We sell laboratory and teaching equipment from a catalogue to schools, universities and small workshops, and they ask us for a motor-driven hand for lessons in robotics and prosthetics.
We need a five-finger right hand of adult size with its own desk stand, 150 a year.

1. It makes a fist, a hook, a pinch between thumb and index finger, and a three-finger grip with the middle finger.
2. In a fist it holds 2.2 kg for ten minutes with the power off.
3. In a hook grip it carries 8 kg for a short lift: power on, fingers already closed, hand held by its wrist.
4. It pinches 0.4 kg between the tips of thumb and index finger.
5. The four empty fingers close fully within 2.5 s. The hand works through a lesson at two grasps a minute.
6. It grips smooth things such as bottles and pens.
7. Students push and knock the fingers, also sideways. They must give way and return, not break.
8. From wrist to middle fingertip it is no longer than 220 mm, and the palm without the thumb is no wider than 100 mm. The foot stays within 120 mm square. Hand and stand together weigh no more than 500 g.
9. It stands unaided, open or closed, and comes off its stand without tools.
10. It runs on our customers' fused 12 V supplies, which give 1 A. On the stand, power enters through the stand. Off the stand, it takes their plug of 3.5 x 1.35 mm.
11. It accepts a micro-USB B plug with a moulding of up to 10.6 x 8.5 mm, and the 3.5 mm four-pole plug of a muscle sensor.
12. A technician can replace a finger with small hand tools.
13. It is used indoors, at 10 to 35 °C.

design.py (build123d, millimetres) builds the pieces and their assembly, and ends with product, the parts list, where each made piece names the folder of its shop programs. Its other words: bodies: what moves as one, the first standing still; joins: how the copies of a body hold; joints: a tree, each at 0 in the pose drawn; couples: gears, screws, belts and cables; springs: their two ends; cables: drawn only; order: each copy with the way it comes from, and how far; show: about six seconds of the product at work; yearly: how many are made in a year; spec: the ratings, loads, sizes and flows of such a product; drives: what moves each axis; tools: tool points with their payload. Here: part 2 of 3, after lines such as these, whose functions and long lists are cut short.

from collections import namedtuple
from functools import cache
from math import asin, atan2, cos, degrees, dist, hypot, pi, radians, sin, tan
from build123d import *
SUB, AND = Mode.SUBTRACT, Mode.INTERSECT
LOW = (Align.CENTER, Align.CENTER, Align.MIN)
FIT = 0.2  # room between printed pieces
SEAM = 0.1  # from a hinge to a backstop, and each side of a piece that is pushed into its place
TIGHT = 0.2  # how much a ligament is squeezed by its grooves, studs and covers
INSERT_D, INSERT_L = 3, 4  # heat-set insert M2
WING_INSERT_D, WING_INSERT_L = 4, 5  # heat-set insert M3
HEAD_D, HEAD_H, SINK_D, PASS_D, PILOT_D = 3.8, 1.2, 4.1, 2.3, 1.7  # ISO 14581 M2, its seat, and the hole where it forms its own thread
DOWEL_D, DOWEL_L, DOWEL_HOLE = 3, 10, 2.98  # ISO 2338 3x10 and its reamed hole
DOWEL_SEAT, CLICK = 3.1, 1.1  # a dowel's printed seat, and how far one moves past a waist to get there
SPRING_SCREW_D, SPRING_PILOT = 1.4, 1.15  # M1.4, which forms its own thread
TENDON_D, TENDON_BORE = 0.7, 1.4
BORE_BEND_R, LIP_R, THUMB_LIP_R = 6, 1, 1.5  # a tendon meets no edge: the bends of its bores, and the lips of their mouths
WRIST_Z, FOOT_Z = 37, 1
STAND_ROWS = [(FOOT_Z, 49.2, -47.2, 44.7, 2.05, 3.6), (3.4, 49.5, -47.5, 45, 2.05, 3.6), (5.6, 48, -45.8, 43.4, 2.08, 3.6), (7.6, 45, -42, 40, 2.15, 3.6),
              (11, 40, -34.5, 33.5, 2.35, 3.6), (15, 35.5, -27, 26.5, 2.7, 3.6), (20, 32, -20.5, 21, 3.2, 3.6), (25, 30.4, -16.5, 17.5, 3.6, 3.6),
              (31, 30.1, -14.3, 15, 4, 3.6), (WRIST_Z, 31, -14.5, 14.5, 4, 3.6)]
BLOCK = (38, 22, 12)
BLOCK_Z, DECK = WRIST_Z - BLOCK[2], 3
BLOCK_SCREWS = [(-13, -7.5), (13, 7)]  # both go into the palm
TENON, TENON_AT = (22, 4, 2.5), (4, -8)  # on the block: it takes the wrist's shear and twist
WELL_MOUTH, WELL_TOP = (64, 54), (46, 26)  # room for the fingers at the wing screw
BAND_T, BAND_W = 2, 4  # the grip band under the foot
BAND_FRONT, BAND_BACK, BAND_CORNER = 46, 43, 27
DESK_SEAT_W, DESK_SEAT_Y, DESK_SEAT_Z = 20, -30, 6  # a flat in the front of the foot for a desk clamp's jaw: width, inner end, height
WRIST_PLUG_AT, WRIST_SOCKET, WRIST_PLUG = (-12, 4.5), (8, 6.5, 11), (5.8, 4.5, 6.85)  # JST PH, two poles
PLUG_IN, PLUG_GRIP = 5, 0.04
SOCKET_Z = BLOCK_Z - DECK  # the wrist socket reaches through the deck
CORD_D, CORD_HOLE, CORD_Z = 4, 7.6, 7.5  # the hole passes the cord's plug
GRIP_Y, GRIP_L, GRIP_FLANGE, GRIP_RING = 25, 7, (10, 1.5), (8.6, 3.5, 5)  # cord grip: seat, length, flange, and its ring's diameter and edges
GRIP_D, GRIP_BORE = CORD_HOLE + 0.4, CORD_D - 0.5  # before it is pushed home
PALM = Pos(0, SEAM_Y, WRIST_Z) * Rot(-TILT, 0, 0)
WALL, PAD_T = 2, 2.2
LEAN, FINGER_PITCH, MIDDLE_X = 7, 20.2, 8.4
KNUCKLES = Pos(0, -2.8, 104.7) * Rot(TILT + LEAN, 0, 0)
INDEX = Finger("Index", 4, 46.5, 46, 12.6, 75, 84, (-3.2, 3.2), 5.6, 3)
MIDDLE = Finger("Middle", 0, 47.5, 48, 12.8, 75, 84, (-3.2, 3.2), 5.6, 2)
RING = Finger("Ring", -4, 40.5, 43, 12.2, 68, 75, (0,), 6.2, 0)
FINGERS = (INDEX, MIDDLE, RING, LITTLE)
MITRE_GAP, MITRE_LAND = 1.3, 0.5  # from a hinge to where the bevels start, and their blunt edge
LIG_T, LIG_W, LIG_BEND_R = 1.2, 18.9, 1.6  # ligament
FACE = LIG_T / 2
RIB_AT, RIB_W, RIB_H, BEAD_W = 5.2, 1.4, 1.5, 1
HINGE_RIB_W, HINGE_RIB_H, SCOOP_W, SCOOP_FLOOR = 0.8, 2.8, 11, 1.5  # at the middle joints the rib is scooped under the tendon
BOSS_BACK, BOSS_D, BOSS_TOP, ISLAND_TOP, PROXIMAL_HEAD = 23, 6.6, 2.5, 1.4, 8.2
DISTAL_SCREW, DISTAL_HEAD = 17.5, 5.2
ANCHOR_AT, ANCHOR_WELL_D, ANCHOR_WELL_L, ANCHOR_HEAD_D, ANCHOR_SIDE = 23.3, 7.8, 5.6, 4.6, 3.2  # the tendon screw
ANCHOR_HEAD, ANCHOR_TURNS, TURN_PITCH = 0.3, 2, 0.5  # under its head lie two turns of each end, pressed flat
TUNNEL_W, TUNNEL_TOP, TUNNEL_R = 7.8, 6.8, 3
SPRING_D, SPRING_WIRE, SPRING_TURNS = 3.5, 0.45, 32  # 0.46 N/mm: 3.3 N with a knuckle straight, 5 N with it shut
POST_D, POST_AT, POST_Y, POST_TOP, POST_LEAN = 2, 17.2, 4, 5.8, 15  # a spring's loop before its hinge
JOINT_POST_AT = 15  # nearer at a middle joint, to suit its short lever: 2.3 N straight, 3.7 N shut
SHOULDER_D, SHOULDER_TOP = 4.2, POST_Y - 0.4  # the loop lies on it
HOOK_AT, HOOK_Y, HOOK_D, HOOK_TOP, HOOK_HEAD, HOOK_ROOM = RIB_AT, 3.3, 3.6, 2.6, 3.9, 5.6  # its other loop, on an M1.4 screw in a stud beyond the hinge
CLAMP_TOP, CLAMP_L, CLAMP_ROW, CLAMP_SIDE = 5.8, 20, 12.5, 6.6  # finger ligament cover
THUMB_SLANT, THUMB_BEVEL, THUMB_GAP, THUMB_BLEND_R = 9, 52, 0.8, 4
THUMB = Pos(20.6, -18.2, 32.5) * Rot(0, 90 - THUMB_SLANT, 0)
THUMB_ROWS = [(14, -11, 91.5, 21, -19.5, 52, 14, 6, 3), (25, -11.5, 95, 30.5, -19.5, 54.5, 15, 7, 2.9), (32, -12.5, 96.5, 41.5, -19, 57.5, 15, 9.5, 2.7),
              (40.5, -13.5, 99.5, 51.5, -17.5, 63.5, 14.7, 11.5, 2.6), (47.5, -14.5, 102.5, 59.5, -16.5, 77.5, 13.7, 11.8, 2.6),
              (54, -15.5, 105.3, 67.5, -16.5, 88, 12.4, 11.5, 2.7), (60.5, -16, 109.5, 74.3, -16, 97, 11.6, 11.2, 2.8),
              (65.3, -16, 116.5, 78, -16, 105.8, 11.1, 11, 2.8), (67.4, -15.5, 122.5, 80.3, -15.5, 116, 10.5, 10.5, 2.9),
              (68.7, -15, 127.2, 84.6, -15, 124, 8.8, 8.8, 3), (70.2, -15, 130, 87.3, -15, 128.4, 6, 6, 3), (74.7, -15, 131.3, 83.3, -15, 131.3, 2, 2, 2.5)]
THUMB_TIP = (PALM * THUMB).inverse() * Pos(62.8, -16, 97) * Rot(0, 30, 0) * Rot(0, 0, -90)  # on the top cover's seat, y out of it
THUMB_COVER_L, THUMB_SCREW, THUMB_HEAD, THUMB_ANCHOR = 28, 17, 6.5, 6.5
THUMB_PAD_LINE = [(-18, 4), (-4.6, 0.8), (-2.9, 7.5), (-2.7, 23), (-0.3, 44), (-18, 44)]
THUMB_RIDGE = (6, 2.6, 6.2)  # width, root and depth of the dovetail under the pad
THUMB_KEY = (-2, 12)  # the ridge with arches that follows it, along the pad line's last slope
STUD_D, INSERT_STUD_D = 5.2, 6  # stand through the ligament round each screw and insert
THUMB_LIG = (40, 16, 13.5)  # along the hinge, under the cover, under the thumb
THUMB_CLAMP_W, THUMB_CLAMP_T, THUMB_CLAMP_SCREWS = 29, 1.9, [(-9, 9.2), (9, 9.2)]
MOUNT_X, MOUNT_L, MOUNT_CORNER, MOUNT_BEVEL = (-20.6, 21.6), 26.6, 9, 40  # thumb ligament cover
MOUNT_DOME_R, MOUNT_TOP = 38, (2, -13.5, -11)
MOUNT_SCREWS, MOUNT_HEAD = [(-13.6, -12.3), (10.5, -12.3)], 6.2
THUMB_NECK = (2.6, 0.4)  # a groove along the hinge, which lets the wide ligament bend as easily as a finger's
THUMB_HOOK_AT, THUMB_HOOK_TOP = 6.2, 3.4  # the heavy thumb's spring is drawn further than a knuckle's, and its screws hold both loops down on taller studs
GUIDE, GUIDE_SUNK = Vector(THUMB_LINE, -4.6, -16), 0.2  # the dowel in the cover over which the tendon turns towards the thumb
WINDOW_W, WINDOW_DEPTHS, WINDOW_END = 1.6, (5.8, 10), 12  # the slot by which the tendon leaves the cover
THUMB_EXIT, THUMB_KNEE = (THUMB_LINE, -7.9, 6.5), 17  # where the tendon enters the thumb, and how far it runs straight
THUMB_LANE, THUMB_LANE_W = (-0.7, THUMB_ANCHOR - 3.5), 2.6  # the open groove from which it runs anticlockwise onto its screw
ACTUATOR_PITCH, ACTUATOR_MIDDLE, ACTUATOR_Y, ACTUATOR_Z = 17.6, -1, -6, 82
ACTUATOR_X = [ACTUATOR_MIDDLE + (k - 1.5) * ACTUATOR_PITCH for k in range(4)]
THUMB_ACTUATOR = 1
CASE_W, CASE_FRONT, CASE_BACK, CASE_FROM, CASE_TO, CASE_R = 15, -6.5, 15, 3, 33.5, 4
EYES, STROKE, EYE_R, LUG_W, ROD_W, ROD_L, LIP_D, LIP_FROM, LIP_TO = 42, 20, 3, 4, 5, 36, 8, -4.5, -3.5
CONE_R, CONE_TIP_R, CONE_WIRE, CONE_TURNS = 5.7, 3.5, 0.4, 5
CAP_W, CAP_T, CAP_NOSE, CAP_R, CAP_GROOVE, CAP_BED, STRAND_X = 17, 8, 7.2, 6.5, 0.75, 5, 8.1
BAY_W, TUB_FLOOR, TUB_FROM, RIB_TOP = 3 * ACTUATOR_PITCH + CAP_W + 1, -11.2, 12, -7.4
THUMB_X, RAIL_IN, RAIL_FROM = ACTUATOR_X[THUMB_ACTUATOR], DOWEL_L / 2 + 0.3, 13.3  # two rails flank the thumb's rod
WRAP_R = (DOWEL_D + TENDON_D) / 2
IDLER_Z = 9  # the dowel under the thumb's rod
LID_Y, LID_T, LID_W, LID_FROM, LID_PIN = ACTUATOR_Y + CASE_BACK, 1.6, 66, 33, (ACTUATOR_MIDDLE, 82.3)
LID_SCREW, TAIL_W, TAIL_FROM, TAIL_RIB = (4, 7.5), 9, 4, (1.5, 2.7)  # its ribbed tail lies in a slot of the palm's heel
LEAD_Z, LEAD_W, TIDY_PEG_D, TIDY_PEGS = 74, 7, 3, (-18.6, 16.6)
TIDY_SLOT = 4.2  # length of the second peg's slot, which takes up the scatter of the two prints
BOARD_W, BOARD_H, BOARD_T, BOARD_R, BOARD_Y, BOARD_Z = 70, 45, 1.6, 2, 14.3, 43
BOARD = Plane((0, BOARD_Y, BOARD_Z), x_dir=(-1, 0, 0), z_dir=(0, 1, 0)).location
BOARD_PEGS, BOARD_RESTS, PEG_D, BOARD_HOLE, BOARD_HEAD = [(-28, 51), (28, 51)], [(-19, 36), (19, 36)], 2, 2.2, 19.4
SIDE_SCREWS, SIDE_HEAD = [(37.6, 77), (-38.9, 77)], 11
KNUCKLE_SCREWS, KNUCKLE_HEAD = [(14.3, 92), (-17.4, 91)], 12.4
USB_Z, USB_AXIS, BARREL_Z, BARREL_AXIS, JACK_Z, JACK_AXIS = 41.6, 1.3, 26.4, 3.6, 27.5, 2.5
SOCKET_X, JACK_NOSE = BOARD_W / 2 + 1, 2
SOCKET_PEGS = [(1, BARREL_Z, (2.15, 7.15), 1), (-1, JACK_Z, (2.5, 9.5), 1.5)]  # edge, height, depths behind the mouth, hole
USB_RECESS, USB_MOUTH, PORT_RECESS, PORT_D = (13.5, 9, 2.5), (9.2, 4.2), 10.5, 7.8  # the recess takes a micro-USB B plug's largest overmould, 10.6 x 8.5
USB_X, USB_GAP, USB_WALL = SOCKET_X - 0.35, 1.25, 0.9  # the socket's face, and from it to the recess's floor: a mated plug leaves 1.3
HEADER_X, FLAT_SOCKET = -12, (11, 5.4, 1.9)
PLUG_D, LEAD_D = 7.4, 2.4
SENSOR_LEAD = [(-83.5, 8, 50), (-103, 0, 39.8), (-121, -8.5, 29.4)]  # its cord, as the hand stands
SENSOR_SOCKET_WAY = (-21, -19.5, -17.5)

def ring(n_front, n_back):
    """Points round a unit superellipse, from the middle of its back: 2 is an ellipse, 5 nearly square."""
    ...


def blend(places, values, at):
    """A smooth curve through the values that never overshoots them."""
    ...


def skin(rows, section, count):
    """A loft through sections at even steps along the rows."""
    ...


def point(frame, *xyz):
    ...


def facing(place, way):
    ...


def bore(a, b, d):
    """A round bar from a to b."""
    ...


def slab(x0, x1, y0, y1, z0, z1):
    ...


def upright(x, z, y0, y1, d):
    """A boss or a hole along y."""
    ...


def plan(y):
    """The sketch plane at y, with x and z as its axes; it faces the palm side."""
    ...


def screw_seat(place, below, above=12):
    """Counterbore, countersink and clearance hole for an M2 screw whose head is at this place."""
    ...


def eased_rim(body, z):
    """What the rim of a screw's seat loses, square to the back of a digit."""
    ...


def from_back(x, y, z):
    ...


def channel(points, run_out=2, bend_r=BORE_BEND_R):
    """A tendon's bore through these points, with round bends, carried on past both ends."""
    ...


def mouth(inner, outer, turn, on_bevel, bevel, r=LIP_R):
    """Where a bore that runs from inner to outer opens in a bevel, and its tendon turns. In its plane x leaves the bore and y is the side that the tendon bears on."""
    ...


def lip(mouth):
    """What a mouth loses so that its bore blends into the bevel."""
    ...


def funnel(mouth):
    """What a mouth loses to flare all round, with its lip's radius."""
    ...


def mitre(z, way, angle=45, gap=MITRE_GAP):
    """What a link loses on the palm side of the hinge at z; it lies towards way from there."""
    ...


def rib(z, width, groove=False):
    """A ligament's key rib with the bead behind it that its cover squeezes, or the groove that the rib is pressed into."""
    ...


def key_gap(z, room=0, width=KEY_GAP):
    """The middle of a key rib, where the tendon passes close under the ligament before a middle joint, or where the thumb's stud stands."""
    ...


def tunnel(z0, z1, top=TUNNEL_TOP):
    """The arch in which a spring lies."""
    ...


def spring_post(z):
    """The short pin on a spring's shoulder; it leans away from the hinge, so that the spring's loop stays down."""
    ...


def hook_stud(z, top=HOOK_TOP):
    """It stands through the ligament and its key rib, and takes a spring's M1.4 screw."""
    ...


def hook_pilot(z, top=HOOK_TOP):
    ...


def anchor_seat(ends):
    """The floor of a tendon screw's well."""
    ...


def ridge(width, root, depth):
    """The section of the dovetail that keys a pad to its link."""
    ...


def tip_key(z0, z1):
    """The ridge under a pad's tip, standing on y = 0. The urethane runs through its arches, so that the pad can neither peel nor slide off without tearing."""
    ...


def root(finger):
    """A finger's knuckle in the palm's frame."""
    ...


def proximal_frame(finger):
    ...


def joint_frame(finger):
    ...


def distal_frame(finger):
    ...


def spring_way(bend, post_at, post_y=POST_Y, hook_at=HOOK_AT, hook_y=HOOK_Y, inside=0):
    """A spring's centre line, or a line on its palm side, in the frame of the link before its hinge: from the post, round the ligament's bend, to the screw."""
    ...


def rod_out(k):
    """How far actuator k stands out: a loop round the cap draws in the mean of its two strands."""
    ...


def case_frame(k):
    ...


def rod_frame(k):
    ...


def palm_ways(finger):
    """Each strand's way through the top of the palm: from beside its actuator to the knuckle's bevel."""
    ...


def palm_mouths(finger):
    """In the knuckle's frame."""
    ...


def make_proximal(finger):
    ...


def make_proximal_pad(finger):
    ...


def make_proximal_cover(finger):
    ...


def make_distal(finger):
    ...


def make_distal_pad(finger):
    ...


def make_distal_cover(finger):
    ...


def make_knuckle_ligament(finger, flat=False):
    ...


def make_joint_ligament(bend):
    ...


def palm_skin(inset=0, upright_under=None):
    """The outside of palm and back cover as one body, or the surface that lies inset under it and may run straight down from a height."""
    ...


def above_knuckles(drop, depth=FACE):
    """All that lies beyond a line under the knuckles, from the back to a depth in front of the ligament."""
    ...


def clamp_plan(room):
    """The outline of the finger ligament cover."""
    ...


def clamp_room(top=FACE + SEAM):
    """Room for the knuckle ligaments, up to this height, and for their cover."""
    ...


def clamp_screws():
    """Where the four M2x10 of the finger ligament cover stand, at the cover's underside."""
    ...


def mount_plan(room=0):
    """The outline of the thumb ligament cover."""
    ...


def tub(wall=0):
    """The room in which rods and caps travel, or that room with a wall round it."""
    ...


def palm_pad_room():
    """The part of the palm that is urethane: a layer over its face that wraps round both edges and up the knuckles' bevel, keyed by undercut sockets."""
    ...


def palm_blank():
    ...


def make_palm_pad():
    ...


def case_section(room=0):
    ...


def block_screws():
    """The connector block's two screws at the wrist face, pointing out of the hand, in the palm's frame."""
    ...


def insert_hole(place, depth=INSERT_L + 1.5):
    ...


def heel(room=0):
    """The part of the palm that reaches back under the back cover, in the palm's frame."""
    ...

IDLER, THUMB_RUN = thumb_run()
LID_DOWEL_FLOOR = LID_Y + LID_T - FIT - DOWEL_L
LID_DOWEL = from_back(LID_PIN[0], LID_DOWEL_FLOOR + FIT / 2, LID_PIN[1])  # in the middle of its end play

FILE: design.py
@cache
def make_palm():
    case_top, case_end = ACTUATOR_Z - CASE_FROM + FIT, ACTUATOR_Z - CASE_TO - FIT
    left, right = ACTUATOR_MIDDLE - BAY_W / 2, ACTUATOR_MIDDLE + BAY_W / 2
    with BuildPart() as shelf:  # for the knuckle ligaments, which lean out of the seam
        with BuildSketch(Plane(KNUCKLES * plan(FACE).location)):
            add(clamp_plan(0))
        extrude(amount=8)
        split(bisect_by=plan(-0.5), keep=Keep.BOTTOM)
    with BuildPart() as palm:
        add(palm_blank())
        add(palm_pad_room(), mode=SUB)
        add([shelf.part, heel()])
        add([above_knuckles(SEAM), clamp_room(CLAMP_TOP)], mode=SUB)
        add(above_knuckles(MITRE_GAP + MITRE_LAND, 3) & slab(-50, 50, -3, 0, -20, 20).moved(KNUCKLES), mode=SUB)
        add([rib(-RIB_AT, FINGER_PITCH, groove=True).moved(root(f)) for f in FINGERS], mode=SUB)
        # the bay: a tub for the rods and caps, a bed for each actuator, slots for its rear eye and dowel
        add(tub(), mode=SUB)
        add(slab(left, right, RIB_TOP, 10, case_end, case_top), mode=SUB)
        for x in ACTUATOR_X:
            spring_room = 0 if x == THUMB_X else 10
            with BuildSketch(Plane((x, ACTUATOR_Y, case_end - spring_room))):
                add(case_section(FIT))
            extrude(amount=case_top - case_end + spring_room, mode=SUB)
            with BuildSketch(Plane.YZ.offset(x)):
                with Locations((ACTUATOR_Y - EYE_R - FIT, ACTUATOR_Z + EYE_R + FIT)):
                    RectangleRounded(20, 12, EYE_R, align=(Align.MIN, Align.MAX))
            extrude(amount=LUG_W / 2 + FIT, both=True, mode=SUB)
            with BuildSketch(Plane.YZ.offset(x)):
                with Locations((ACTUATOR_Y + 10, ACTUATOR_Z)):
                    SlotCenterToCenter(20, DOWEL_D + 2 * FIT)
            extrude(amount=DOWEL_L / 2 + FIT, both=True, mode=SUB)
        for finger in FINGERS:
            for way, opening in zip(palm_ways(finger), palm_mouths(finger)):
                add(channel([*way[:2], point(root(finger), opening.plane.origin)]), mode=SUB)
                add(lip(opening).moved(root(finger)), mode=SUB)
        # seats for the motor cover's dowel and tail, and the mortise for the connector block
        add(upright(*LID_PIN, -1, LID_Y, 6.6))
        add(upright(*LID_PIN, LID_DOWEL_FLOOR, LID_Y, DOWEL_SEAT), mode=SUB)
        add(slab(LID_SCREW[0] - TAIL_W / 2 - SEAM, LID_SCREW[0] + TAIL_W / 2 + SEAM, LID_Y, 20, TAIL_FROM - FIT, LID_FROM), mode=SUB)
        with BuildSketch(Plane(PALM.inverse() * Pos(*TENON_AT, WRIST_Z))):
            RectangleRounded(TENON[0] + FIT, TENON[1] + FIT, 1)
        extrude(amount=TENON[2] + 2 * FIT, both=True, mode=SUB)
        # the thumb's actuator pulls its case onto the ends of two rails, which also shut in its rod's dowel
        add(slab(THUMB_X - CASE_W / 2, THUMB_X + CASE_W / 2, TUB_FLOOR - 2, 0, TUB_FROM, case_end + SEAM))
        add(slab(THUMB_X - RAIL_IN, THUMB_X + RAIL_IN, TUB_FLOOR, 1, RAIL_FROM, case_end + 1), mode=SUB)
        # room for the thumb's spring; its tendon, and the dowel that is clicked in from the back to turn it
        add(slab(-SPRING_D / 2 - 0.6, SPRING_D / 2 + 0.6, 0, HOOK_ROOM, -POST_AT - HOOK_D / 2 - 0.5, HOOK_AT + HOOK_D + 0.5).moved(THUMB), mode=SUB)
        with BuildSketch(Plane(IDLER)):
            Circle(DOWEL_SEAT / 2)
            with Locations((-CLICK - 9, 0)):
                SlotCenterToCenter(18, DOWEL_SEAT)
        extrude(amount=DOWEL_L / 2 + SEAM, both=True, mode=SUB)
        with BuildSketch(Plane(IDLER)):
            with Locations((0.5, -WRAP_R - TENDON_BORE)):
                Rectangle(14, RAIL_FROM + 0.5 - IDLER_Z + WRAP_R + TENDON_BORE, align=(Align.MAX, Align.MIN))
        extrude(amount=TENDON_BORE / 2 + FIT, both=True, mode=SUB)
        add(channel(THUMB_RUN, 1), mode=SUB)
        # inserts, and the four pilot holes for the back cover's screws
        add([insert_hole(place, 7) for place in PALM_INSERTS[:-2]] + [insert_hole(place) for place in PALM_INSERTS[-2:]], mode=SUB)
        add([upright(x, z, head - 17.5, 8, PILOT_D) for places, head in ((SIDE_SCREWS, SIDE_HEAD), (KNUCKLE_SCREWS, KNUCKLE_HEAD)) for x, z in places], mode=SUB)
    return palm.part


PALM_INSERTS = [*(p * from_back(0, 0, 0) for p in clamp_screws()), *(THUMB * facing((x, FACE, z), (0, -1, 0)) for x, z in MOUNT_SCREWS),
                from_back(LID_SCREW[0], LID_Y, LID_SCREW[1]), *block_screws()]


@cache
def make_finger_ligament_cover():
    into = KNUCKLES.inverse()
    with BuildPart() as cover:
        with BuildSketch(plan(CLAMP_TOP)):
            add(clamp_plan(0))
        extrude(amount=CLAMP_TOP - FACE)
        fillet(cover.edges().filter_by(Axis.Y), 1)
        for finger in FINGERS:
            here, half = into * root(finger), SPRING_D / 2 + 0.4
            add(slab(-TUNNEL_W / 2, TUNNEL_W / 2, 0, 10, -6.5, 1).moved(here), mode=SUB)
            for floor, start in ((SHOULDER_TOP, CLAMP_L + 1), (ISLAND_TOP, POST_AT - SHOULDER_D / 2), (0, POST_AT / 2 + 1.5)):
                add(slab(-half, half, floor, 10, -start, 0).moved(here), mode=SUB)
            add(spring_post(-POST_AT).moved(here))
        add([screw_seat(into * p * from_back(0, CLAMP_TOP - FACE, 0), 8) for p in clamp_screws()], mode=SUB)
        add([upright(x, z, -5, 20, PASS_D).moved(into) for x, z in KNUCKLE_SCREWS], mode=SUB)
    return cover.part


def port_wall(x, z0, z1):
    """The flat wall before a socket, with a lead-in where the socket passes it."""
    out = 1 if x > 0 else -1
    with BuildPart() as wall:
        with BuildSketch(Plane.XY.offset(z0)):
            Polygon(*[(x + out, 4), (out * 50, 4), (out * 50, 19.5), (x, 19.5), (x, 6)][::out], align=None)
        extrude(amount=z1 - z0)
    return wall.part


@cache
def make_back_cover():
    usb_y, barrel_y, jack_y = (BOARD_Y - axis for axis in (USB_AXIS, BARREL_AXIS, JACK_AXIS))
    board_top, wall_x, usb_wall = BOARD_Y + BOARD_T, SOCKET_X + 0.4, USB_X + USB_GAP - USB_WALL
    with BuildPart() as room:
        add(palm_skin(WALL))
        add([above_knuckles(WALL + SEAM), slab(-50, 50, -30, 40, 0, WRIST_Z + WALL + 0.5).moved(PALM.inverse())], mode=SUB)
        add([upright(x, z, -1, 40, 7) for x, z in SIDE_SCREWS + KNUCKLE_SCREWS], mode=SUB)
        add([slab(x - 10 * (x < 0), x + 10 * (x > 0), -1, 40, z - 3.5, z + 3.5) for x, z in SIDE_SCREWS], mode=SUB)
        add(upright(0, BOARD_Z, board_top, 40, 7), mode=SUB)
        add([upright(x, z, board_top, 40, 4.5) for x, z in BOARD_PEGS], mode=SUB)
        add(upright(*LID_PIN, LID_Y + LID_T, 40, 6), mode=SUB)  # holds the motor cover's head down and shuts its dowel in
        add([port_wall(wall_x, BARREL_Z - 7, USB_Z - 7), port_wall(usb_wall, USB_Z - 7, USB_Z + 8.5), port_wall(-wall_x - 1, JACK_Z - 7, JACK_Z + 7)], mode=SUB)
    with BuildPart() as cover:
        add(palm_skin())
        add(room.part, mode=SUB)
        split(bisect_by=plan(0), keep=Keep.BOTTOM)
        add([above_knuckles(SEAM), clamp_room()], mode=SUB)
        with BuildSketch(Plane(KNUCKLES * plan(FACE).location)):
            add(clamp_plan(FIT))
        extrude(amount=8, mode=SUB)
        add([tunnel(-6.5, 1).moved(root(f)) for f in FINGERS], mode=SUB)
        # ports: micro-USB B and the barrel socket on the thumb's edge, the 3.5 mm jack on the other
        with BuildSketch(Plane.YZ.offset(USB_X + USB_GAP)):
            with Locations((usb_y, USB_Z)):
                RectangleRounded(*USB_RECESS, rotation=90)
        extrude(amount=10, mode=SUB)
        with BuildSketch(Plane.YZ.offset(wall_x - 2)):
            with Locations((usb_y, USB_Z)):
                RectangleRounded(*USB_MOUTH[::-1], 1)
        extrude(amount=10, mode=SUB)
        for way, y, z, floor in ((1, barrel_y, BARREL_Z, wall_x + 1.2), (-1, jack_y, JACK_Z, wall_x + 2.2)):
            add([bore((way * 33, y, z), (way * 50, y, z), PORT_D), bore((way * floor, y, z), (way * 50, y, z), PORT_RECESS)], mode=SUB)
        x, y = WRIST_PLUG_AT
        add(slab(x - 2.5, x + 2.5, -10, y + 2.5, WRIST_Z - 1, WRIST_Z + 5).moved(PALM.inverse()), mode=SUB)
        add(heel(FIT), mode=SUB)
        add([screw_seat(place, 14, 16) for place in BACK_SCREWS], mode=SUB)
    return cover.part


BACK_SCREWS = [*(from_back(x, SIDE_HEAD, z) for x, z in SIDE_SCREWS), *(from_back(x, KNUCKLE_HEAD, z) for x, z in KNUCKLE_SCREWS), from_back(0, BOARD_HEAD, BOARD_Z)]


@cache
def make_motor_cover():
    top, case_top = LID_Y + LID_T, ACTUATOR_Z - CASE_FROM
    with BuildPart() as lid:
        with BuildSketch(plan(top)):
            with Locations((ACTUATOR_MIDDLE, (LID_FROM + case_top) / 2)):
                RectangleRounded(LID_W, case_top - LID_FROM, 3)
            with Locations((LID_PIN[0], LID_PIN[1] - 3)):
                SlotCenterToCenter(6, 7.4, rotation=90)
            with Locations((LID_SCREW[0], TAIL_FROM)):
                RectangleRounded(TAIL_W, BOARD_Z, 1, align=(Align.CENTER, Align.MIN))
            with Locations(LID_PIN):
                Circle(DOWEL_SEAT / 2, mode=SUB)
            with Locations(*[(x, LEAD_Z) for x in ACTUATOR_X]):
                SlotOverall(LEAD_W + 1.5, 2, mode=SUB)
        extrude(amount=LID_T)
        with BuildSketch(plan(top + TAIL_RIB[1])):
            with Locations(*[(LID_SCREW[0] + way * (TAIL_W - TAIL_RIB[0]) / 2, LID_SCREW[1]) for way in (-1, 1)]):
                Rectangle(TAIL_RIB[0], BOARD_Z - 3 - LID_SCREW[1], align=(Align.CENTER, Align.MIN))
        extrude(amount=TAIL_RIB[1])
        add([upright(x, LEAD_Z, top, BOARD_Y - 0.7, TIDY_PEG_D) for x in TIDY_PEGS])
        add([upright(x, z, top, BOARD_Y, 4.5) for x, z in BOARD_PEGS + BOARD_RESTS] + [upright(0, BOARD_Z, top, BOARD_Y, 7)])
        add([upright(x, z, BOARD_Y, BOARD_Y + BOARD_T - FIT, PEG_D) for x, z in BOARD_PEGS])
        add(upright(0, BOARD_Z, LID_Y, BOARD_Y, INSERT_D), mode=SUB)
        add(screw_seat(from_back(LID_SCREW[0], top, LID_SCREW[1]), 3), mode=SUB)
    return lid.part


@cache
def make_cable_tidy():
    """It gathers the four flat leads; one peg locates it, another in a slot clocks it, and the board's edge holds it down."""
    height, under = BOARD_Y - LID_Y - LID_T, BOARD_Z + BOARD_H / 2 - 3 - LEAD_Z
    with BuildPart() as tidy:
        with BuildSketch(plan(height)):
            with Locations((ACTUATOR_MIDDLE, (under + 3.5) / 2)):
                RectangleRounded(LID_W, 3.5 - under, 1.5)
            with Locations(*[(x, -1.5) for x in ACTUATOR_X]):
                RectangleRounded(LEAD_W + 1, 5, 0.8, mode=SUB)
            with Locations((TIDY_PEGS[0], 0)):
                Circle((TIDY_PEG_D + FIT) / 2, mode=SUB)
            with Locations((TIDY_PEGS[1], 0)):
                SlotOverall(TIDY_SLOT, TIDY_PEG_D + FIT, mode=SUB)
        extrude(amount=height)
    return tidy.part


@cache
def make_motor_cap():
    """The tendon loops round its grooved nose, under a keeper that holds it in the groove when it is slack."""
    def nose(inset, length):
        with BuildSketch() as face:
            with Locations((0, LIP_TO)):
                Rectangle(CAP_W - 2 * inset, length - LIP_TO, align=(Align.CENTER, Align.MIN))
            fillet(face.vertices().group_by(Axis.Y)[-1], CAP_R - inset)
        return face.sketch

    with BuildPart() as cap:
        with BuildSketch(plan(0)):
            add(nose(0, CAP_NOSE))
        extrude(amount=CAP_T / 2, both=True)
        with BuildSketch(plan(0)):
            Rectangle(2 * CAP_W, 4 * CAP_NOSE)
            add(nose(CAP_GROOVE, CAP_BED), mode=SUB)
            with Locations((0, CAP_NOSE)):
                Rectangle(CAP_W - 2 * CAP_R, 2, mode=SUB)
        extrude(amount=(TENDON_D + 0.5) / 2, both=True, mode=SUB)
        add(slab(-ROD_W / 2 - SEAM, ROD_W / 2 + SEAM, -EYE_R - SEAM, EYE_R + SEAM, LIP_TO, EYE_R + FIT), mode=SUB)
        add(bore((-CAP_W, 0, 0), (CAP_W, 0, 0), DOWEL_HOLE), mode=SUB)
    return cap.part


# ---------------------------------------------------------------- thumb

@cache
def thumb_skin(from_tip=False):
    """The whole thumb as one body, in the hinge's frame or in the tip's."""
    into = (PALM * THUMB * THUMB_TIP if from_tip else PALM * THUMB).inverse()

    def section(xi, yi, zi, xo, yo, zo, front, back, n):
        inner, outer = Vector(xi, yi, zi), Vector(xo, yo, zo)
        return [point(into, (inner + outer) / 2 + (outer - inner) * c / 2 + Vector(0, s * (back if s > 0 else front), 0)) for c, s in ring(n, n)]

    return skin(THUMB_ROWS, section, 26)


@cache
def thumb_pad_room():
    start, end = (Vector(0, *p) for p in THUMB_PAD_LINE[3:5])
    with BuildPart() as room:
        with BuildSketch(Plane.YZ) as side:
            Polygon(*THUMB_PAD_LINE, align=None)
            fillet(side.vertices().sort_by(Axis.Y)[0], 1.5)
            fillet(side.vertices().filter_by_position(Axis.Y, 7, 24), 10)
        extrude(amount=20, both=True)
        with BuildSketch(Plane.XY.offset(-2)):
            add(ridge(*THUMB_RIDGE))
        extrude(amount=THUMB_SCREW + 6, mode=SUB)
        add(tip_key(*THUMB_KEY).moved(Plane(start, x_dir=(1, 0, 0), z_dir=end - start).location), mode=SUB)
    return room.part


THUMB_WAY = [Vector(THUMB_EXIT), Vector(*THUMB_EXIT[:2], THUMB_KNEE), point(THUMB_TIP, THUMB_LANE[0], anchor_seat(1) + 0.4, THUMB_LANE[1])]  # one easy bend, to the tendon screw
THUMB_MOUTH = mouth(THUMB_WAY[1], THUMB_WAY[0], (0, -1, 0), (0, -FACE, THUMB_GAP), point(Rot(90 - THUMB_BEVEL, 0, 0).inverse(), 0, 0, -1), THUMB_LIP_R)
THUMB_INSERTS = [*(from_back(x, FACE, z) for x, z in THUMB_CLAMP_SCREWS), THUMB_TIP * from_back(0, 0, THUMB_SCREW), THUMB_TIP * from_back(0, anchor_seat(1), THUMB_ANCHOR)]


def ridge_blend(part, r, stations=17):
    """What a body loses where its bevel blends into its skin; the blend runs out towards both ends of the hinge."""
    outside, bevel = part.faces().sort_by(SortBy.AREA)[-1], part.faces().filter_by(GeomType.PLANE).sort_by(SortBy.AREA)[-1]
    edge, sections = bevel.edges().sort_by(SortBy.LENGTH)[-1], []
    for k in range(stations):
        at, size = edge @ (k / (stations - 1)), 0.3 + (r - 0.3) * sin(pi * k / (stations - 1))
        a, b = bevel.normal_at(), outside.normal_at(at)
        centre = at - (a + b) * (size - 0.04) / (1 + a.dot(b))
        arc = [centre + way * size for way in (a, (a + b).normalized(), b)]
        sections.append(Wire([Edge.make_three_point_arc(*arc), Edge.make_line(arc[2], at + a + b), Edge.make_line(at + a + b, arc[0])]))
    return Solid.make_loft(sections)


@cache
def make_thumb():
    with BuildPart() as thumb:
        add(thumb_skin())
        add(mitre(0, 1, THUMB_BEVEL, THUMB_GAP), mode=SUB)
        add(ridge_blend(thumb.part, THUMB_BLEND_R), mode=SUB)
        add(slab(-30, 30, -FACE, 20, -20, THUMB_LIG[2] + FIT), mode=SUB)
        add(palm_skin(-0.8).moved(THUMB.inverse()), mode=SUB)
        add(slab(-20, 20, 0, 20, 0, THUMB_COVER_L).moved(THUMB_TIP), mode=SUB)
        add(thumb_pad_room().moved(THUMB_TIP), mode=SUB)
        add([upright(x, z, -FACE, FACE, INSERT_STUD_D) for x, z in THUMB_CLAMP_SCREWS])
        add(rib(RIB_AT, 60, groove=True) - key_gap(RIB_AT, width=HOOK_D), mode=SUB)
        add(hook_stud(THUMB_HOOK_AT, THUMB_HOOK_TOP))
        add(upright(0, THUMB_ANCHOR, anchor_seat(1), 1, ANCHOR_WELL_D).moved(THUMB_TIP), mode=SUB)
        add([*(insert_hole(place, INSERT_L + 0.8) for place in THUMB_INSERTS), hook_pilot(THUMB_HOOK_AT, THUMB_HOOK_TOP)], mode=SUB)
        add(channel(THUMB_WAY, 1, 2 * BORE_BEND_R), mode=SUB)
        add(slab(-THUMB_LANE_W / 2, THUMB_LANE_W / 2, anchor_seat(1), 1, 0, THUMB_ANCHOR).moved(THUMB_TIP * Pos(THUMB_LANE[0] / 2, 0, 0)), mode=SUB)
        add(lip(THUMB_MOUTH), mode=SUB)
        add(funnel(THUMB_MOUTH), mode=SUB)
    return thumb.part


@cache
def make_thumb_pad():
    with BuildPart() as pad:
        add(thumb_skin(from_tip=True))
        add(thumb_pad_room(), mode=AND)
    return pad.part


@cache
def make_thumb_cover():
    with BuildPart() as cover:
        add(thumb_skin(from_tip=True))
        add(slab(-20, 20, 0, 20, FIT, THUMB_COVER_L - FIT), mode=AND)
        add(upright(0, THUMB_ANCHOR, 0, 2.2, ANCHOR_HEAD_D), mode=SUB)
        add(screw_seat(from_back(0, THUMB_HEAD, THUMB_SCREW), THUMB_HEAD + 1), mode=SUB)
        add(eased_rim(thumb_skin(from_tip=True), THUMB_SCREW), mode=SUB)
    return cover.part


@cache
def make_thumb_ligament():
    length, before, after = THUMB_LIG
    with BuildPart() as strip:
        with BuildSketch(plan(FACE)):
            with Locations((0.5, (after - before) / 2)):
                Rectangle(length, before + after)
            with Locations(*MOUNT_SCREWS):
                Circle((STUD_D - TIGHT) / 2, mode=SUB)
            with Locations(*THUMB_CLAMP_SCREWS):
                Circle((INSERT_STUD_D - TIGHT) / 2, mode=SUB)
            with Locations((0, -POST_AT)):
                Circle((HOOK_D + FIT) / 2, mode=SUB)
        extrude(amount=LIG_T)
        add([rib(way * RIB_AT, THUMB_CLAMP_W) for way in (-1, 1)])
        add([key_gap(RIB_AT, FIT, HOOK_D), upright(0, THUMB_HOOK_AT, -HINGE_RIB_H, LIG_T, HOOK_D - TIGHT)], mode=SUB)
        with BuildSketch(Plane.YZ):
            with Locations((-FACE, 0)):
                SlotOverall(THUMB_NECK[0], 2 * THUMB_NECK[1], rotation=90)
        extrude(amount=length, both=True, mode=SUB)
    return strip.part


@cache
def make_thumb_clamp():
    with BuildPart() as clamp:
        with BuildSketch(plan(FACE + THUMB_CLAMP_T)):
            with Locations((0, (MITRE_GAP + THUMB_LIG[2]) / 2)):
                RectangleRounded(THUMB_CLAMP_W, THUMB_LIG[2] - MITRE_GAP, 1.5)
            SlotCenterToCenter(2 * THUMB_HOOK_AT, SPRING_D + 0.8, rotation=90, mode=SUB)
        extrude(amount=THUMB_CLAMP_T)
        add([screw_seat(from_back(x, FACE + THUMB_CLAMP_T, z), 3) for x, z in THUMB_CLAMP_SCREWS], mode=SUB)
    return clamp.part


GUIDE_DOWEL = facing((MOUNT_X[1] - GUIDE_SUNK - DOWEL_L, GUIDE.Y, GUIDE.Z), (1, 0, 0))


@cache
def make_thumb_ligament_cover():
    x, y, z = MOUNT_TOP
    (floor, roof), run = WINDOW_DEPTHS, [point(THUMB.inverse(), p) for p in THUMB_RUN]
    outside = [GUIDE + (run[2] - GUIDE) * (1 + TENDON_BORE / 2 / WRAP_R) + (run[2] - run[1]).normalized() * ahead for ahead in (0.6, -1)]
    with BuildPart() as cover:
        with BuildSketch(plan(FACE)):
            add(mount_plan())
        extrude(amount=20)
        with Locations((x, y + MOUNT_DOME_R, z)):
            Sphere(MOUNT_DOME_R, mode=AND)
        fillet([edge for edge in cover.faces().filter_by(GeomType.SPHERE).edges() if edge.center().Z < -0.1], 2)
        add(mitre(0, -1, MOUNT_BEVEL, THUMB_GAP), mode=SUB)
        add(slab(-30, 30, -FACE, 5, -THUMB_LIG[1] - SEAM, 1), mode=SUB)
        add([upright(x, z, -FACE, FACE, STUD_D) for x, z in MOUNT_SCREWS])
        add(hook_stud(-POST_AT, THUMB_HOOK_TOP))
        add(rib(-RIB_AT, THUMB_CLAMP_W + 2 * FIT, groove=True), mode=SUB)
        add(hook_pilot(-POST_AT, THUMB_HOOK_TOP), mode=SUB)
        with BuildSketch(plan(0)):
            SlotOverall(7.6, 3, rotation=90)
        extrude(amount=10, mode=SUB)
        with BuildSketch(Plane.YZ.offset(GUIDE.X)):  # a line that is pushed up the bore slides along the roof and out of the window
            Polygon((GUIDE.Y, GUIDE.Z), (-floor, GUIDE.Z + 2), (-floor, 0), (-roof, 0), (-roof, -WINDOW_END), *((p.Y, p.Z) for p in outside), align=None)
        extrude(amount=WINDOW_W / 2, both=True, mode=SUB)
        add(channel(run, 0.5), mode=SUB)
        add(bore(point(GUIDE_DOWEL, 0, 0, -0.5), point(GUIDE_DOWEL, 0, 0, 2 * DOWEL_L), DOWEL_HOLE), mode=SUB)
        add([screw_seat(facing((x, -MOUNT_HEAD, z), (0, -1, 0)), 8) for x, z in MOUNT_SCREWS], mode=SUB)
    return cover.part


# ---------------------------------------------------------------- stand

def stand_section(z, half, front, back, n_front, n_back):
    return [(half * c, s * (back if s > 0 else -front), z) for c, s in ring(n_front, n_back)]


def band_plan(room=0):
    """The grip band follows the foot: round in front, square behind."""
    with BuildSketch() as face:
        for inset, mode in ((-room, Mode.ADD), (BAND_W + room, SUB)):
            r, back, corner = BAND_FRONT - inset, BAND_BACK - inset, BAND_CORNER - inset
            with BuildLine():
                CenterArc((0, 0), r, 180, 180)
                FilletPolyline((r, 0), (r, back), (-r, back), (-r, 0), radius=corner)
            make_face(mode=mode)
    return face.sketch

@cache
def make_stand():
    with BuildPart() as stand:
        add(skin(STAND_ROWS, stand_section, 30))
        with BuildSketch(Plane.XY.offset(FOOT_Z)):
            RectangleRounded(*WELL_MOUTH, 20)
        with BuildSketch(Plane.XY.offset(BLOCK_Z - DECK)):
            RectangleRounded(*WELL_TOP, 10)
        loft(mode=SUB)
        with BuildSketch(Plane.XY.offset(BLOCK_Z)):
            RectangleRounded(BLOCK[0] + 2 * FIT, BLOCK[1] + 2 * FIT, 4 + FIT)
        extrude(amount=BLOCK[2], mode=SUB)
        chamfer(stand.faces().sort_by(Axis.Z)[-1].inner_wires()[0].edges(), 0.6)
        with BuildSketch(Plane.XY.offset(BLOCK_Z - DECK)):
            Circle(1.7)
            with Locations(WRIST_PLUG_AT):
                RectangleRounded(WRIST_SOCKET[0] + 1, WRIST_SOCKET[1] + 1, 0.5)
        extrude(amount=DECK, mode=SUB)
        with BuildSketch(Plane.XY.offset(FOOT_Z)):
            add(band_plan(SEAM))
        extrude(amount=BAND_T - FOOT_Z, mode=SUB)
        add([upright(0, CORD_Z, 15, 60, CORD_HOLE), upright(0, CORD_Z, 15, GRIP_Y, GRIP_FLANGE[0] + 2 * FIT)], mode=SUB)  # the cord's way in
        add(upright(0, CORD_Z, GRIP_Y + GRIP_RING[1] - FIT, GRIP_Y + GRIP_RING[2] + FIT, GRIP_RING[0] + FIT), mode=SUB)
        add(slab(-DESK_SEAT_W / 2, DESK_SEAT_W / 2, -60, DESK_SEAT_Y, DESK_SEAT_Z, 20), mode=SUB)
    return stand.part


@cache
def make_grip_band():
    with BuildPart() as band:
        with BuildSketch():
            add(band_plan())
        extrude(amount=BAND_T)
    return band.part


@cache
def make_connector_block():
    x, y = WRIST_PLUG_AT
    with BuildPart() as block:
        with BuildSketch():
            RectangleRounded(*BLOCK[:2], 4)
        extrude(amount=BLOCK[2])
        chamfer(block.edges().group_by(Axis.Z)[0], 0.8)
        with BuildSketch(Plane.XY.offset(BLOCK[2])):
            with Locations(TENON_AT):
                RectangleRounded(*TENON[:2], 1)
        extrude(amount=TENON[2])
        chamfer(block.edges().group_by(Axis.Z)[-1], 0.5)
        add(bore((0, 0, 0), (0, 0, 9), WING_INSERT_D), mode=SUB)
        with Locations((x, y, 0)):
            Box(WRIST_SOCKET[0] + 2 * SEAM, WRIST_SOCKET[1] + 2 * SEAM, WRIST_SOCKET[2] - DECK, align=LOW, mode=SUB)
            Box(WRIST_PLUG[0] + 3 * FIT, WRIST_PLUG[1] + 1, BLOCK[2], align=LOW, mode=SUB)  # passes the plug at the lead's other end
        add([screw_seat(facing((x, y, 0.4), (0, 0, -1)), BLOCK[2]) for x, y in BLOCK_SCREWS], mode=SUB)
    return block.part


# ---------------------------------------------------------------- the board and what stands on it

def on_board(x, z):
    """A place of the palm's frame on the board."""
    return -x, z - BOARD_Z


@cache
def make_board():
    with BuildPart() as board:
        with BuildSketch():
            RectangleRounded(BOARD_W, BOARD_H, BOARD_R)
            with Locations((0, 0), *[on_board(*p) for p in BOARD_PEGS]):
                Circle(BOARD_HOLE / 2, mode=SUB)
            for way, z, depths, d in SOCKET_PEGS:
                with Locations(*[on_board(way * (SOCKET_X - depth), z) for depth in depths]):
                    Circle(d / 2, mode=SUB)
        extrude(amount=BOARD_T)
    return board.part


def socket_place(way, z, x=SOCKET_X):
    """A socket under the board: its origin is under its mouth, z stands off the board, y runs into the socket."""
    return Plane((way * x, BOARD_Y, z), x_dir=(0, 0, way), z_dir=(0, -1, 0)).location


@cache
def make_usb_socket():
    """Micro-USB B."""
    with BuildPart() as socket:
        Box(7.5, 5.6, 2 * USB_AXIS, align=(Align.CENTER, Align.MIN, Align.MIN))
        add(slab(-3.45, 3.45, 0, 3.6, 0.35, 2.25), mode=SUB)
        add(slab(-2.5, 2.5, 0.8, 3.7, 1.3, 1.9))
    return socket.part


@cache
def make_barrel_socket():
    """For a 3.5 x 1.35 power plug."""
    with BuildPart() as socket:
        Box(8, 9.4, 6.5, align=(Align.CENTER, Align.MIN, Align.MIN))
        add(upright(0, BARREL_AXIS, 0, 8, 3.9), mode=SUB)
        add(upright(0, BARREL_AXIS, 1, 8.1, 1.3))
    return socket.part


@cache
def make_jack_socket():
    """For a 3.5 mm four-pole plug."""
    with BuildPart() as socket:
        add(slab(-3.05, 3.05, 1, 13.6, 0, 5.2))
        add(upright(0, JACK_AXIS, 1 - JACK_NOSE, 1, 4.9))
        add(upright(0, JACK_AXIS, 1 - JACK_NOSE, 13.2, 3.5), mode=SUB)
    return socket.part


@cache
def make_flat_socket():
    """Five ways at 1 mm pitch, with a clasp; the mouth faces +y."""
    width, depth, height = FLAT_SOCKET
    with BuildPart() as socket:
        Box(width, depth, height, align=(Align.CENTER, Align.MAX, Align.MIN))
        add(slab(-3.1, 3.1, -3, 0, 0.7, 1.2), mode=SUB)
    return socket.part


@cache
def make_power_header():
    """JST PH, two poles, side entry; the mouth faces -y."""
    with BuildPart() as header:
        Box(7.9, 6, 5.5, align=(Align.CENTER, Align.MIN, Align.MIN))
        add([slab(-WRIST_PLUG[0] / 2, WRIST_PLUG[0] / 2, 0, PLUG_IN, 0.5, 0.5 + WRIST_PLUG[1]), slab(-0.7, 0.7, 0, PLUG_IN, 4, 6)], mode=SUB)
    return header.part


@cache
def make_power_plug():
    """JST PH, two poles, with its key; it enters towards +z."""
    with BuildPart() as plug:
        Box(WRIST_PLUG[0] + PLUG_GRIP, *WRIST_PLUG[1:], align=(Align.CENTER, Align.CENTER, Align.MAX))
        add(slab(-0.6, 0.6, -WRIST_PLUG[1] / 2 - 0.4, 0, -4.5, -0.5))
    return plug.part


@cache
def make_wrist_socket():
    with BuildPart() as socket:
        Box(*WRIST_SOCKET, align=LOW)
        Box(*WRIST_PLUG[:2], PLUG_IN, align=LOW, mode=SUB)
        add(slab(-0.7, 0.7, -WRIST_PLUG[1] / 2 - 0.5, 0, 0, PLUG_IN), mode=SUB)
    return socket.part


@cache
def make_cord_grip():
    """Larger than its hole and narrower than its cord, it squeezes the jacket as it is pushed home from inside the stand; its flange takes a pull and its ring a push."""
    (flange_d, flange_t), (ring_d, ring_from, ring_to), r, inner = GRIP_FLANGE, GRIP_RING, GRIP_D / 2, GRIP_BORE / 2
    with BuildPart() as grip:
        with BuildSketch(Plane.XZ):
            Polygon((CORD_D / 2, -flange_t), (flange_d / 2, -flange_t), (flange_d / 2, 0), (r, 0), (r, ring_from), (ring_d / 2, ring_from), (r, ring_to),
                    (CORD_HOLE / 2 - FIT, GRIP_L), (CORD_D / 2, GRIP_L), (inner, ring_to), (inner, 0), align=None)
        revolve(axis=Axis.Z)
    return grip.part


JACK_MOUTH = PALM * facing((1 - JACK_NOSE - SOCKET_X, BOARD_Y - JACK_AXIS, JACK_Z), (-1, 0, 0))
LEAD_SOCKET = facing(SENSOR_LEAD[-1], SENSOR_SOCKET_WAY)
LEAD_SOCKET_L = 33


def strain_relief(start, end, r0, r1):
    """The outline of a ribbed sleeve, as radius and length."""
    points = []
    for k in range(5):
        r, z, step = r0 + (r1 - r0) * k / 4, start + (end - start) * k / 5, (end - start) / 5
        points += [(r - 0.5, z), (r - 0.5, z + 0.35 * step), (r, z + 0.35 * step), (r, z + step)]
    return points


@cache
def make_sensor_lead():
    """The short lead for the muscle sensors: plug, cord and socket, built from the plug's shoulder."""
    into, r, plug_l = JACK_MOUTH.inverse(), PLUG_D / 2, 17.5
    socket = into * LEAD_SOCKET
    with BuildPart() as lead:
        with BuildSketch(Plane.XZ):
            Polygon((0, 0), (r, 0), (r, 8.5), *strain_relief(8.5, plug_l, r - 0.3, 2.5), (0, plug_l), align=None)
        revolve(axis=Axis.Z)
        with BuildSketch(Plane(socket * Plane.XZ.location)):
            Polygon((0, -1), *strain_relief(8, -1, 4.2, 3)[::-1], (4.2, 8), (4.9, 11), (4.9, LEAD_SOCKET_L - 1), (4.2, LEAD_SOCKET_L),
                    (2.9, LEAD_SOCKET_L), (2.9, LEAD_SOCKET_L - 14), (0, LEAD_SOCKET_L - 14), align=None)
        revolve(axis=socket.z_axis)
        with BuildLine() as cord:
            Spline((0, 0, plug_l - 1), *[point(into, *p) for p in SENSOR_LEAD[:-1]], point(socket, 0, 0, 1), tangents=[(0, 0, 1), socket.z_axis.direction])
        with BuildSketch(Plane.XY.offset(plug_l - 1)):
            Circle(LEAD_D / 2)
        sweep(path=cord.line)
    return lead.part


@cache
def make_jack_pin():
    with BuildPart() as pin:
        Cylinder(1.75, 14, align=(Align.CENTER, Align.CENTER, Align.MAX))
        chamfer(pin.edges().group_by(Axis.Z)[0], 0.7)
    return pin.part


@cache
def make_jack_sleeve():
    with BuildPart() as sleeve:
        Cylinder(2.9, 15, align=LOW)
        Cylinder(1.8, 15, align=LOW, mode=SUB)
    return sleeve.part


# ---------------------------------------------------------------- bought parts

@cache
def make_actuator_case():
    with BuildPart() as case:
        with BuildSketch(Plane.XY.offset(CASE_FROM)):
            add(case_section())
        extrude(amount=CASE_TO - CASE_FROM)
        with BuildSketch(Plane.YZ):
            Circle(EYE_R)
            Rectangle(2 * EYE_R, CASE_FROM, align=(Align.CENTER, Align.MIN))
            Circle(DOWEL_D / 2, mode=SUB)
        extrude(amount=LUG_W / 2, both=True)
        with BuildSketch(Plane.XY.offset(EYES - ROD_L - 0.5)):
            RectangleRounded(ROD_W + SEAM, ROD_W + SEAM, 1.2)
        extrude(amount=ROD_L, mode=SUB)
    return case.part


@cache
def make_actuator_rod():
    with BuildPart() as rod:
        with BuildSketch():
            RectangleRounded(ROD_W, ROD_W, 1.2)
        extrude(amount=-ROD_L)
        add(bore((0, 0, LIP_FROM), (0, 0, LIP_TO), LIP_D))
        add(bore((-ROD_W / 2, 0, 0), (ROD_W / 2, 0, 0), 2 * EYE_R))
        add(bore((-ROD_W, 0, 0), (ROD_W, 0, 0), DOWEL_D), mode=SUB)
    return rod.part


def wire(points, d):
    with BuildPart() as coil:
        with BuildLine() as path:
            Spline(*points)
        with BuildSketch(Plane(path.line @ 0, z_dir=path.line % 0)):
            Circle(d / 2)
        sweep(path=path.line, is_frenet=True)
    return coil.part


def cone_length(k):
    return EYES + rod_out(k) + LIP_FROM - CASE_TO


@cache
def make_conical_spring(length):
    """Between the case and the rod's lip it takes the play out of the lead screw; its turns nest when the rod is in."""
    points, steps = [], 10 * (CONE_TURNS + 1)
    for k in range(steps + 1):
        turn, rise = 2 * pi * k / 10, blend([0, 0.05, 0.15, 0.85, 0.95, 1], [0, 0, 0.07, 0.93, 1, 1], k / steps)
        r = CONE_R + (CONE_TIP_R - CONE_R) * k / steps
        points.append((r * cos(turn), r * sin(turn), CONE_WIRE / 2 + 0.02 + (length - CONE_WIRE - 0.04) * rise))
    return wire(points, CONE_WIRE)


@cache
def make_extension_spring(bend, post_at, post_d=POST_D, post_y=POST_Y, hook_at=HOOK_AT, hook_y=HOOK_Y):
    """It bends over its hinge, from a loop round its post to a loop round its screw."""
    r, steps = (SPRING_D - SPRING_WIRE) / 2, 8 * SPRING_TURNS
    way = spring_way(bend, post_at, post_y, hook_at, hook_y, r)  # the turns lie evenly along the inside of the bend
    near, far = r - (post_d + SPRING_WIRE) / 2, way.length - r + (SPRING_SCREW_D + SPRING_WIRE) / 2
    start, end = near + r + 0.8, far - r - 0.6

    def across(s):
        return Plane(way @ (s / way.length), x_dir=(1, 0, 0), z_dir=way % (s / way.length)).location * Pos(0, r, 0)

    coil = [point(across(start + (end - start) * k / steps) * Rot(0, 0, 45 * k), r, 0, 0) for k in range(steps + 1)]
    with BuildPart() as spring:
        add(wire(coil, SPRING_WIRE))
        for s, towards, last in ((near, 1, coil[0]), (far, -1, coil[-1])):
            with Locations(across(s)):
                Torus(r, SPRING_WIRE / 2, rotation=(90, 0, 0))
            with Locations(last):
                Sphere(0.55 * SPRING_WIRE)
            add(bore(point(across(s), 0.6 * r, 0, 0.8 * r * towards), last, 0.8 * SPRING_WIRE))
    return spring.part


@cache
def make_countersunk_screw(length):
    """ISO 14581 M2, six-lobe T6; the origin is the top of its head."""
    with BuildPart() as screw:
        with BuildSketch(Plane.XZ):
            Polygon((0, 0), (0, -length), (0.8, -length), (1, 0.2 - length), (1, -HEAD_H), (HEAD_D / 2, HEAD_D / 2 - 1 - HEAD_H), (HEAD_D / 2, 0), align=None)
        revolve(axis=Axis.Z)
        with BuildSketch():
            Circle(0.87)
            with PolarLocations(0.95, 6):
                Circle(0.32, mode=SUB)
        extrude(amount=-0.65, mode=SUB)
    return screw.part


@cache
def make_spring_screw():
    """ISO 4762 M1.4x5."""
    with BuildPart() as screw:
        Cylinder(1.3, 1.4, align=LOW)
        Cylinder(0.7, 5, align=(Align.CENTER, Align.CENTER, Align.MAX))
        with BuildSketch(Plane.XY.offset(1.4)):
            RegularPolygon(0.65, 6, major_radius=False)
        extrude(amount=-0.8, mode=SUB)
    return screw.part


@cache
def make_tendon_screw():
    """ISO 1580 M2x5, slotted pan head."""
    with BuildPart() as screw:
        Cylinder(2, 1.3, align=LOW)
        fillet(screw.edges().group_by(Axis.Z)[-1], 0.6)
        Cylinder(1, 5, align=(Align.CENTER, Align.CENTER, Align.MAX))
        add(slab(-3, 3, -0.25, 0.25, 0.7, 2), mode=SUB)
    return screw.part


@cache
def make_wing_screw():
    """M3x10."""
    with BuildPart() as screw:
        Cone(3.5, 2.5, 4, align=LOW)
        Cylinder(1.5, 10, align=(Align.CENTER, Align.CENTER, Align.MAX))
        with BuildSketch(Plane.XZ):
            for way in (-1, 1):
                with Locations((way * 4.3, 4.6)):
                    SlotCenterToCenter(3.4, 4.6, rotation=way * 50)
        extrude(amount=0.75, both=True)
    return screw.part


@cache
def make_insert(d, length, thread):
    with BuildPart() as insert:
        Cylinder(d / 2, length, align=(Align.CENTER, Align.CENTER, Align.MAX))
        Hole(thread / 2)
    return insert.part


@cache
def make_dowel():
    with BuildPart() as dowel:
        Cylinder(DOWEL_D / 2, DOWEL_L, align=LOW)
        chamfer(dowel.edges().filter_by(GeomType.CIRCLE), 0.3)
    return dowel.part


# ---------------------------------------------------------------- where the small parts stand

ACROSS = Rot(0, 90, 0) * Pos(0, 0, -DOWEL_L / 2)
HOOK_SCREW = from_back(0, HOOK_HEAD, HOOK_AT)
THUMB_HINGE = PALM * THUMB
THUMB_END = THUMB_HINGE * THUMB_TIP
FINGER_ACTUATORS = [k for k in range(4) if k != THUMB_ACTUATOR]
HEADER = BOARD * Pos(-HEADER_X, 0.5 - BOARD_H / 2, BOARD_T)
HEADER_PLUG = PALM * HEADER * Pos(0, PLUG_IN, 0.5 + WRIST_PLUG[1] / 2) * Rot(-90, 0, 0)

# Each list holds the body that carries a copy, and its place.
inserts = [*(("palm", PALM * p) for p in [*PALM_INSERTS, from_back(0, BOARD_Y, BOARD_Z)]),
           *(("thumb", THUMB_HINGE * p) for p in THUMB_INSERTS),
           *((f"{f.name} proximal", proximal_frame(f) * from_back(0, BOSS_TOP, f.proximal - BOSS_BACK)) for f in FINGERS),
           *((f"{f.name} distal", distal_frame(f) * from_back(0, FACE, DISTAL_SCREW)) for f in FINGERS),
           *((f"{f.name} distal", distal_frame(f) * from_back(0, anchor_seat(len(f.strands)), ANCHOR_AT)) for f in FINGERS)]
screws_5 = [("thumb", THUMB_HINGE * from_back(x, FACE + THUMB_CLAMP_T, z)) for x, z in THUMB_CLAMP_SCREWS]
screws_8 = [("palm", PALM * from_back(LID_SCREW[0], LID_Y + LID_T, LID_SCREW[1])), ("palm", PALM * BACK_SCREWS[-1])]
screws_10 = [*((f"{f.name} proximal", proximal_frame(f) * from_back(0, PROXIMAL_HEAD, f.proximal - BOSS_BACK)) for f in FINGERS),
             *((f"{f.name} distal", distal_frame(f) * from_back(0, DISTAL_HEAD, DISTAL_SCREW)) for f in FINGERS),
             *(("palm", PALM * p * from_back(0, CLAMP_TOP - FACE, 0)) for p in clamp_screws()),
             *(("palm", THUMB_HINGE * facing((x, -MOUNT_HEAD, z), (0, -1, 0))) for x, z in MOUNT_SCREWS),
             ("thumb", THUMB_END * from_back(0, THUMB_HEAD, THUMB_SCREW))]
screws_16 = [("palm", facing((x, y, BLOCK_Z + 0.4), (0, 0, -1))) for x, y in BLOCK_SCREWS]
cover_screws = [("palm", PALM * p) for p in BACK_SCREWS[:-1]]
spring_screws = [*((f"{f.name} proximal", proximal_frame(f) * HOOK_SCREW) for f in FINGERS), *((f"{f.name} distal", distal_frame(f) * HOOK_SCREW) for f in FINGERS),
                 ("thumb", THUMB_HINGE * from_back(0, HOOK_HEAD, THUMB_HOOK_AT)), ("palm", THUMB_HINGE * from_back(0, HOOK_HEAD, -POST_AT))]
tendon_screws = [*((f"{f.name} distal", distal_frame(f) * from_back(0, ANCHOR_HEAD, ANCHOR_AT)) for f in FINGERS),
                 ("thumb", THUMB_END * from_back(0, ANCHOR_HEAD, THUMB_ANCHOR))]
ROD_BODIES = ["ring and little rod", "thumb rod", "middle rod", "index rod"]
dowels = [*(("palm", PALM * case_frame(k) * ACROSS) for k in range(4)), *((ROD_BODIES[k], PALM * rod_frame(k) * ACROSS) for k in range(4)),
          ("palm", PALM * IDLER * Pos(0, 0, -DOWEL_L / 2)), ("palm", PALM * LID_DOWEL), ("palm", THUMB_HINGE * GUIDE_DOWEL)]

# The eight finger springs are one bought part, with a name for each shape in which it is drawn.
KNUCKLE_SPRINGS = ["Finger spring", "Finger spring", "Ring knuckle spring", "Little finger spring"]
JOINT_SPRINGS = ["Joint spring", "Joint spring", "Ring joint spring", "Little joint spring"]
Hinge = namedtuple("Hinge", "on moves frame bend post_at spring")
HINGES = [*(Hinge("palm", f"{f.name} proximal", PALM * root(f), f.knuckle_bend, POST_AT, name) for f, name in zip(FINGERS, KNUCKLE_SPRINGS)),
          *(Hinge(f"{f.name} proximal", f"{f.name} distal", joint_frame(f), f.joint_bend, JOINT_POST_AT, name) for f, name in zip(FINGERS, JOINT_SPRINGS))]
finger_springs = [f"{h.spring}-{sum(other.spring == h.spring for other in HINGES[:k + 1])}" for k, h in enumerate(HINGES)]


def bent_springs(name):
    return [h.frame * make_extension_spring(h.bend, h.post_at) for h in HINGES if h.spring == name]


def cone_place(k):
    return PALM * case_frame(k) * Pos(0, 0, CASE_TO)


if __name__ == "__main__":
    assembly = Compound(children=[
        Location() * make_stand(),  # Stand-1
        Location() * make_grip_band(),  # Grip band-1
        Pos(0, 0, BLOCK_Z) * make_connector_block(),  # Connector block-1
        facing((0, 0, BLOCK_Z - DECK), (0, 0, -1)) * make_wing_screw(),  # Wing screw-1
        facing((0, 0, BLOCK_Z), (0, 0, -1)) * make_insert(WING_INSERT_D, WING_INSERT_L, 3),  # Insert M3-1
        Pos(*WRIST_PLUG_AT, SOCKET_Z) * make_wrist_socket(),  # Wrist socket-1
        Pos(*WRIST_PLUG_AT, SOCKET_Z + PLUG_IN) * make_power_plug(),  # Power plug-1
        from_back(0, GRIP_Y, CORD_Z) * make_cord_grip(),  # Cord grip-1
        PALM * make_palm(),  # Palm-1
        PALM * make_palm_pad(),  # Palm pad-1
        PALM * make_back_cover(),  # Back cover-1
        PALM * make_motor_cover(),  # Motor cover-1
        PALM * Pos(0, LID_Y + LID_T, LEAD_Z) * make_cable_tidy(),  # Cable tidy-1
        PALM * KNUCKLES * make_finger_ligament_cover(),  # Finger ligament cover-1
        *[PALM * case_frame(k) * make_actuator_case() for k in range(4)],  # Actuator case
        *[PALM * rod_frame(k) * make_actuator_rod() for k in range(4)],  # Actuator rod
        *[PALM * rod_frame(k) * make_motor_cap() for k in FINGER_ACTUATORS],  # Motor cap
        cone_place(0) * make_conical_spring(cone_length(0)),  # Ring conical spring-1
        *[cone_place(k) * make_conical_spring(cone_length(k)) for k in (2, 3)],  # Conical spring
        PALM * BOARD * make_board(),  # Control board-1
        PALM * socket_place(1, USB_Z, USB_X) * make_usb_socket(),  # USB socket-1
        PALM * socket_place(1, BARREL_Z) * make_barrel_socket(),  # Barrel socket-1
        PALM * socket_place(-1, JACK_Z) * make_jack_socket(),  # Jack socket-1
        *[PALM * BOARD * Pos(-x, BOARD_H / 2 - 1, BOARD_T) * make_flat_socket() for x in ACTUATOR_X],  # Flat cable socket
        PALM * HEADER * make_power_header(),  # Power header-1
        HEADER_PLUG * make_power_plug(),  # Power plug-2
        JACK_MOUTH * make_sensor_lead(),  # Sensor lead-1
        JACK_MOUTH * make_jack_pin(),  # Jack pin-1
        LEAD_SOCKET * Pos(0, 0, LEAD_SOCKET_L - 14) * make_jack_sleeve(),  # Jack sleeve-1
        proximal_frame(INDEX) * make_proximal(INDEX),  # Index proximal phalanx-1
        proximal_frame(INDEX) * make_proximal_pad(INDEX),  # Index proximal pad-1
        proximal_frame(INDEX) * make_proximal_cover(INDEX),  # Index proximal cover-1
        distal_frame(INDEX) * make_distal(INDEX),  # Index distal phalanx-1
        distal_frame(INDEX) * make_distal_pad(INDEX),  # Index distal pad-1
        distal_frame(INDEX) * make_distal_cover(INDEX),  # Index distal cover-1
        proximal_frame(INDEX) * make_knuckle_ligament(INDEX),  # Index knuckle ligament-1
        *[distal_frame(f) * make_joint_ligament(f.joint_bend) for f in (INDEX, MIDDLE)],  # Joint ligament
        proximal_frame(MIDDLE) * make_proximal(MIDDLE),  # Middle proximal phalanx-1
        proximal_frame(MIDDLE) * make_proximal_pad(MIDDLE),  # Middle proximal pad-1
        proximal_frame(MIDDLE) * make_proximal_cover(MIDDLE),  # Middle proximal cover-1
        distal_frame(MIDDLE) * make_distal(MIDDLE),  # Middle distal phalanx-1
        distal_frame(MIDDLE) * make_distal_pad(MIDDLE),  # Middle distal pad-1
        distal_frame(MIDDLE) * make_distal_cover(MIDDLE),  # Middle distal cover-1
        proximal_frame(MIDDLE) * make_knuckle_ligament(MIDDLE),  # Middle knuckle ligament-1
        proximal_frame(RING) * make_proximal(RING),  # Ring proximal phalanx-1
        proximal_frame(RING) * make_proximal_pad(RING),  # Ring proximal pad-1
        proximal_frame(RING) * make_proximal_cover(RING),  # Ring proximal cover-1
        distal_frame(RING) * make_distal(RING),  # Ring distal phalanx-1
        distal_frame(RING) * make_distal_pad(RING),  # Ring distal pad-1
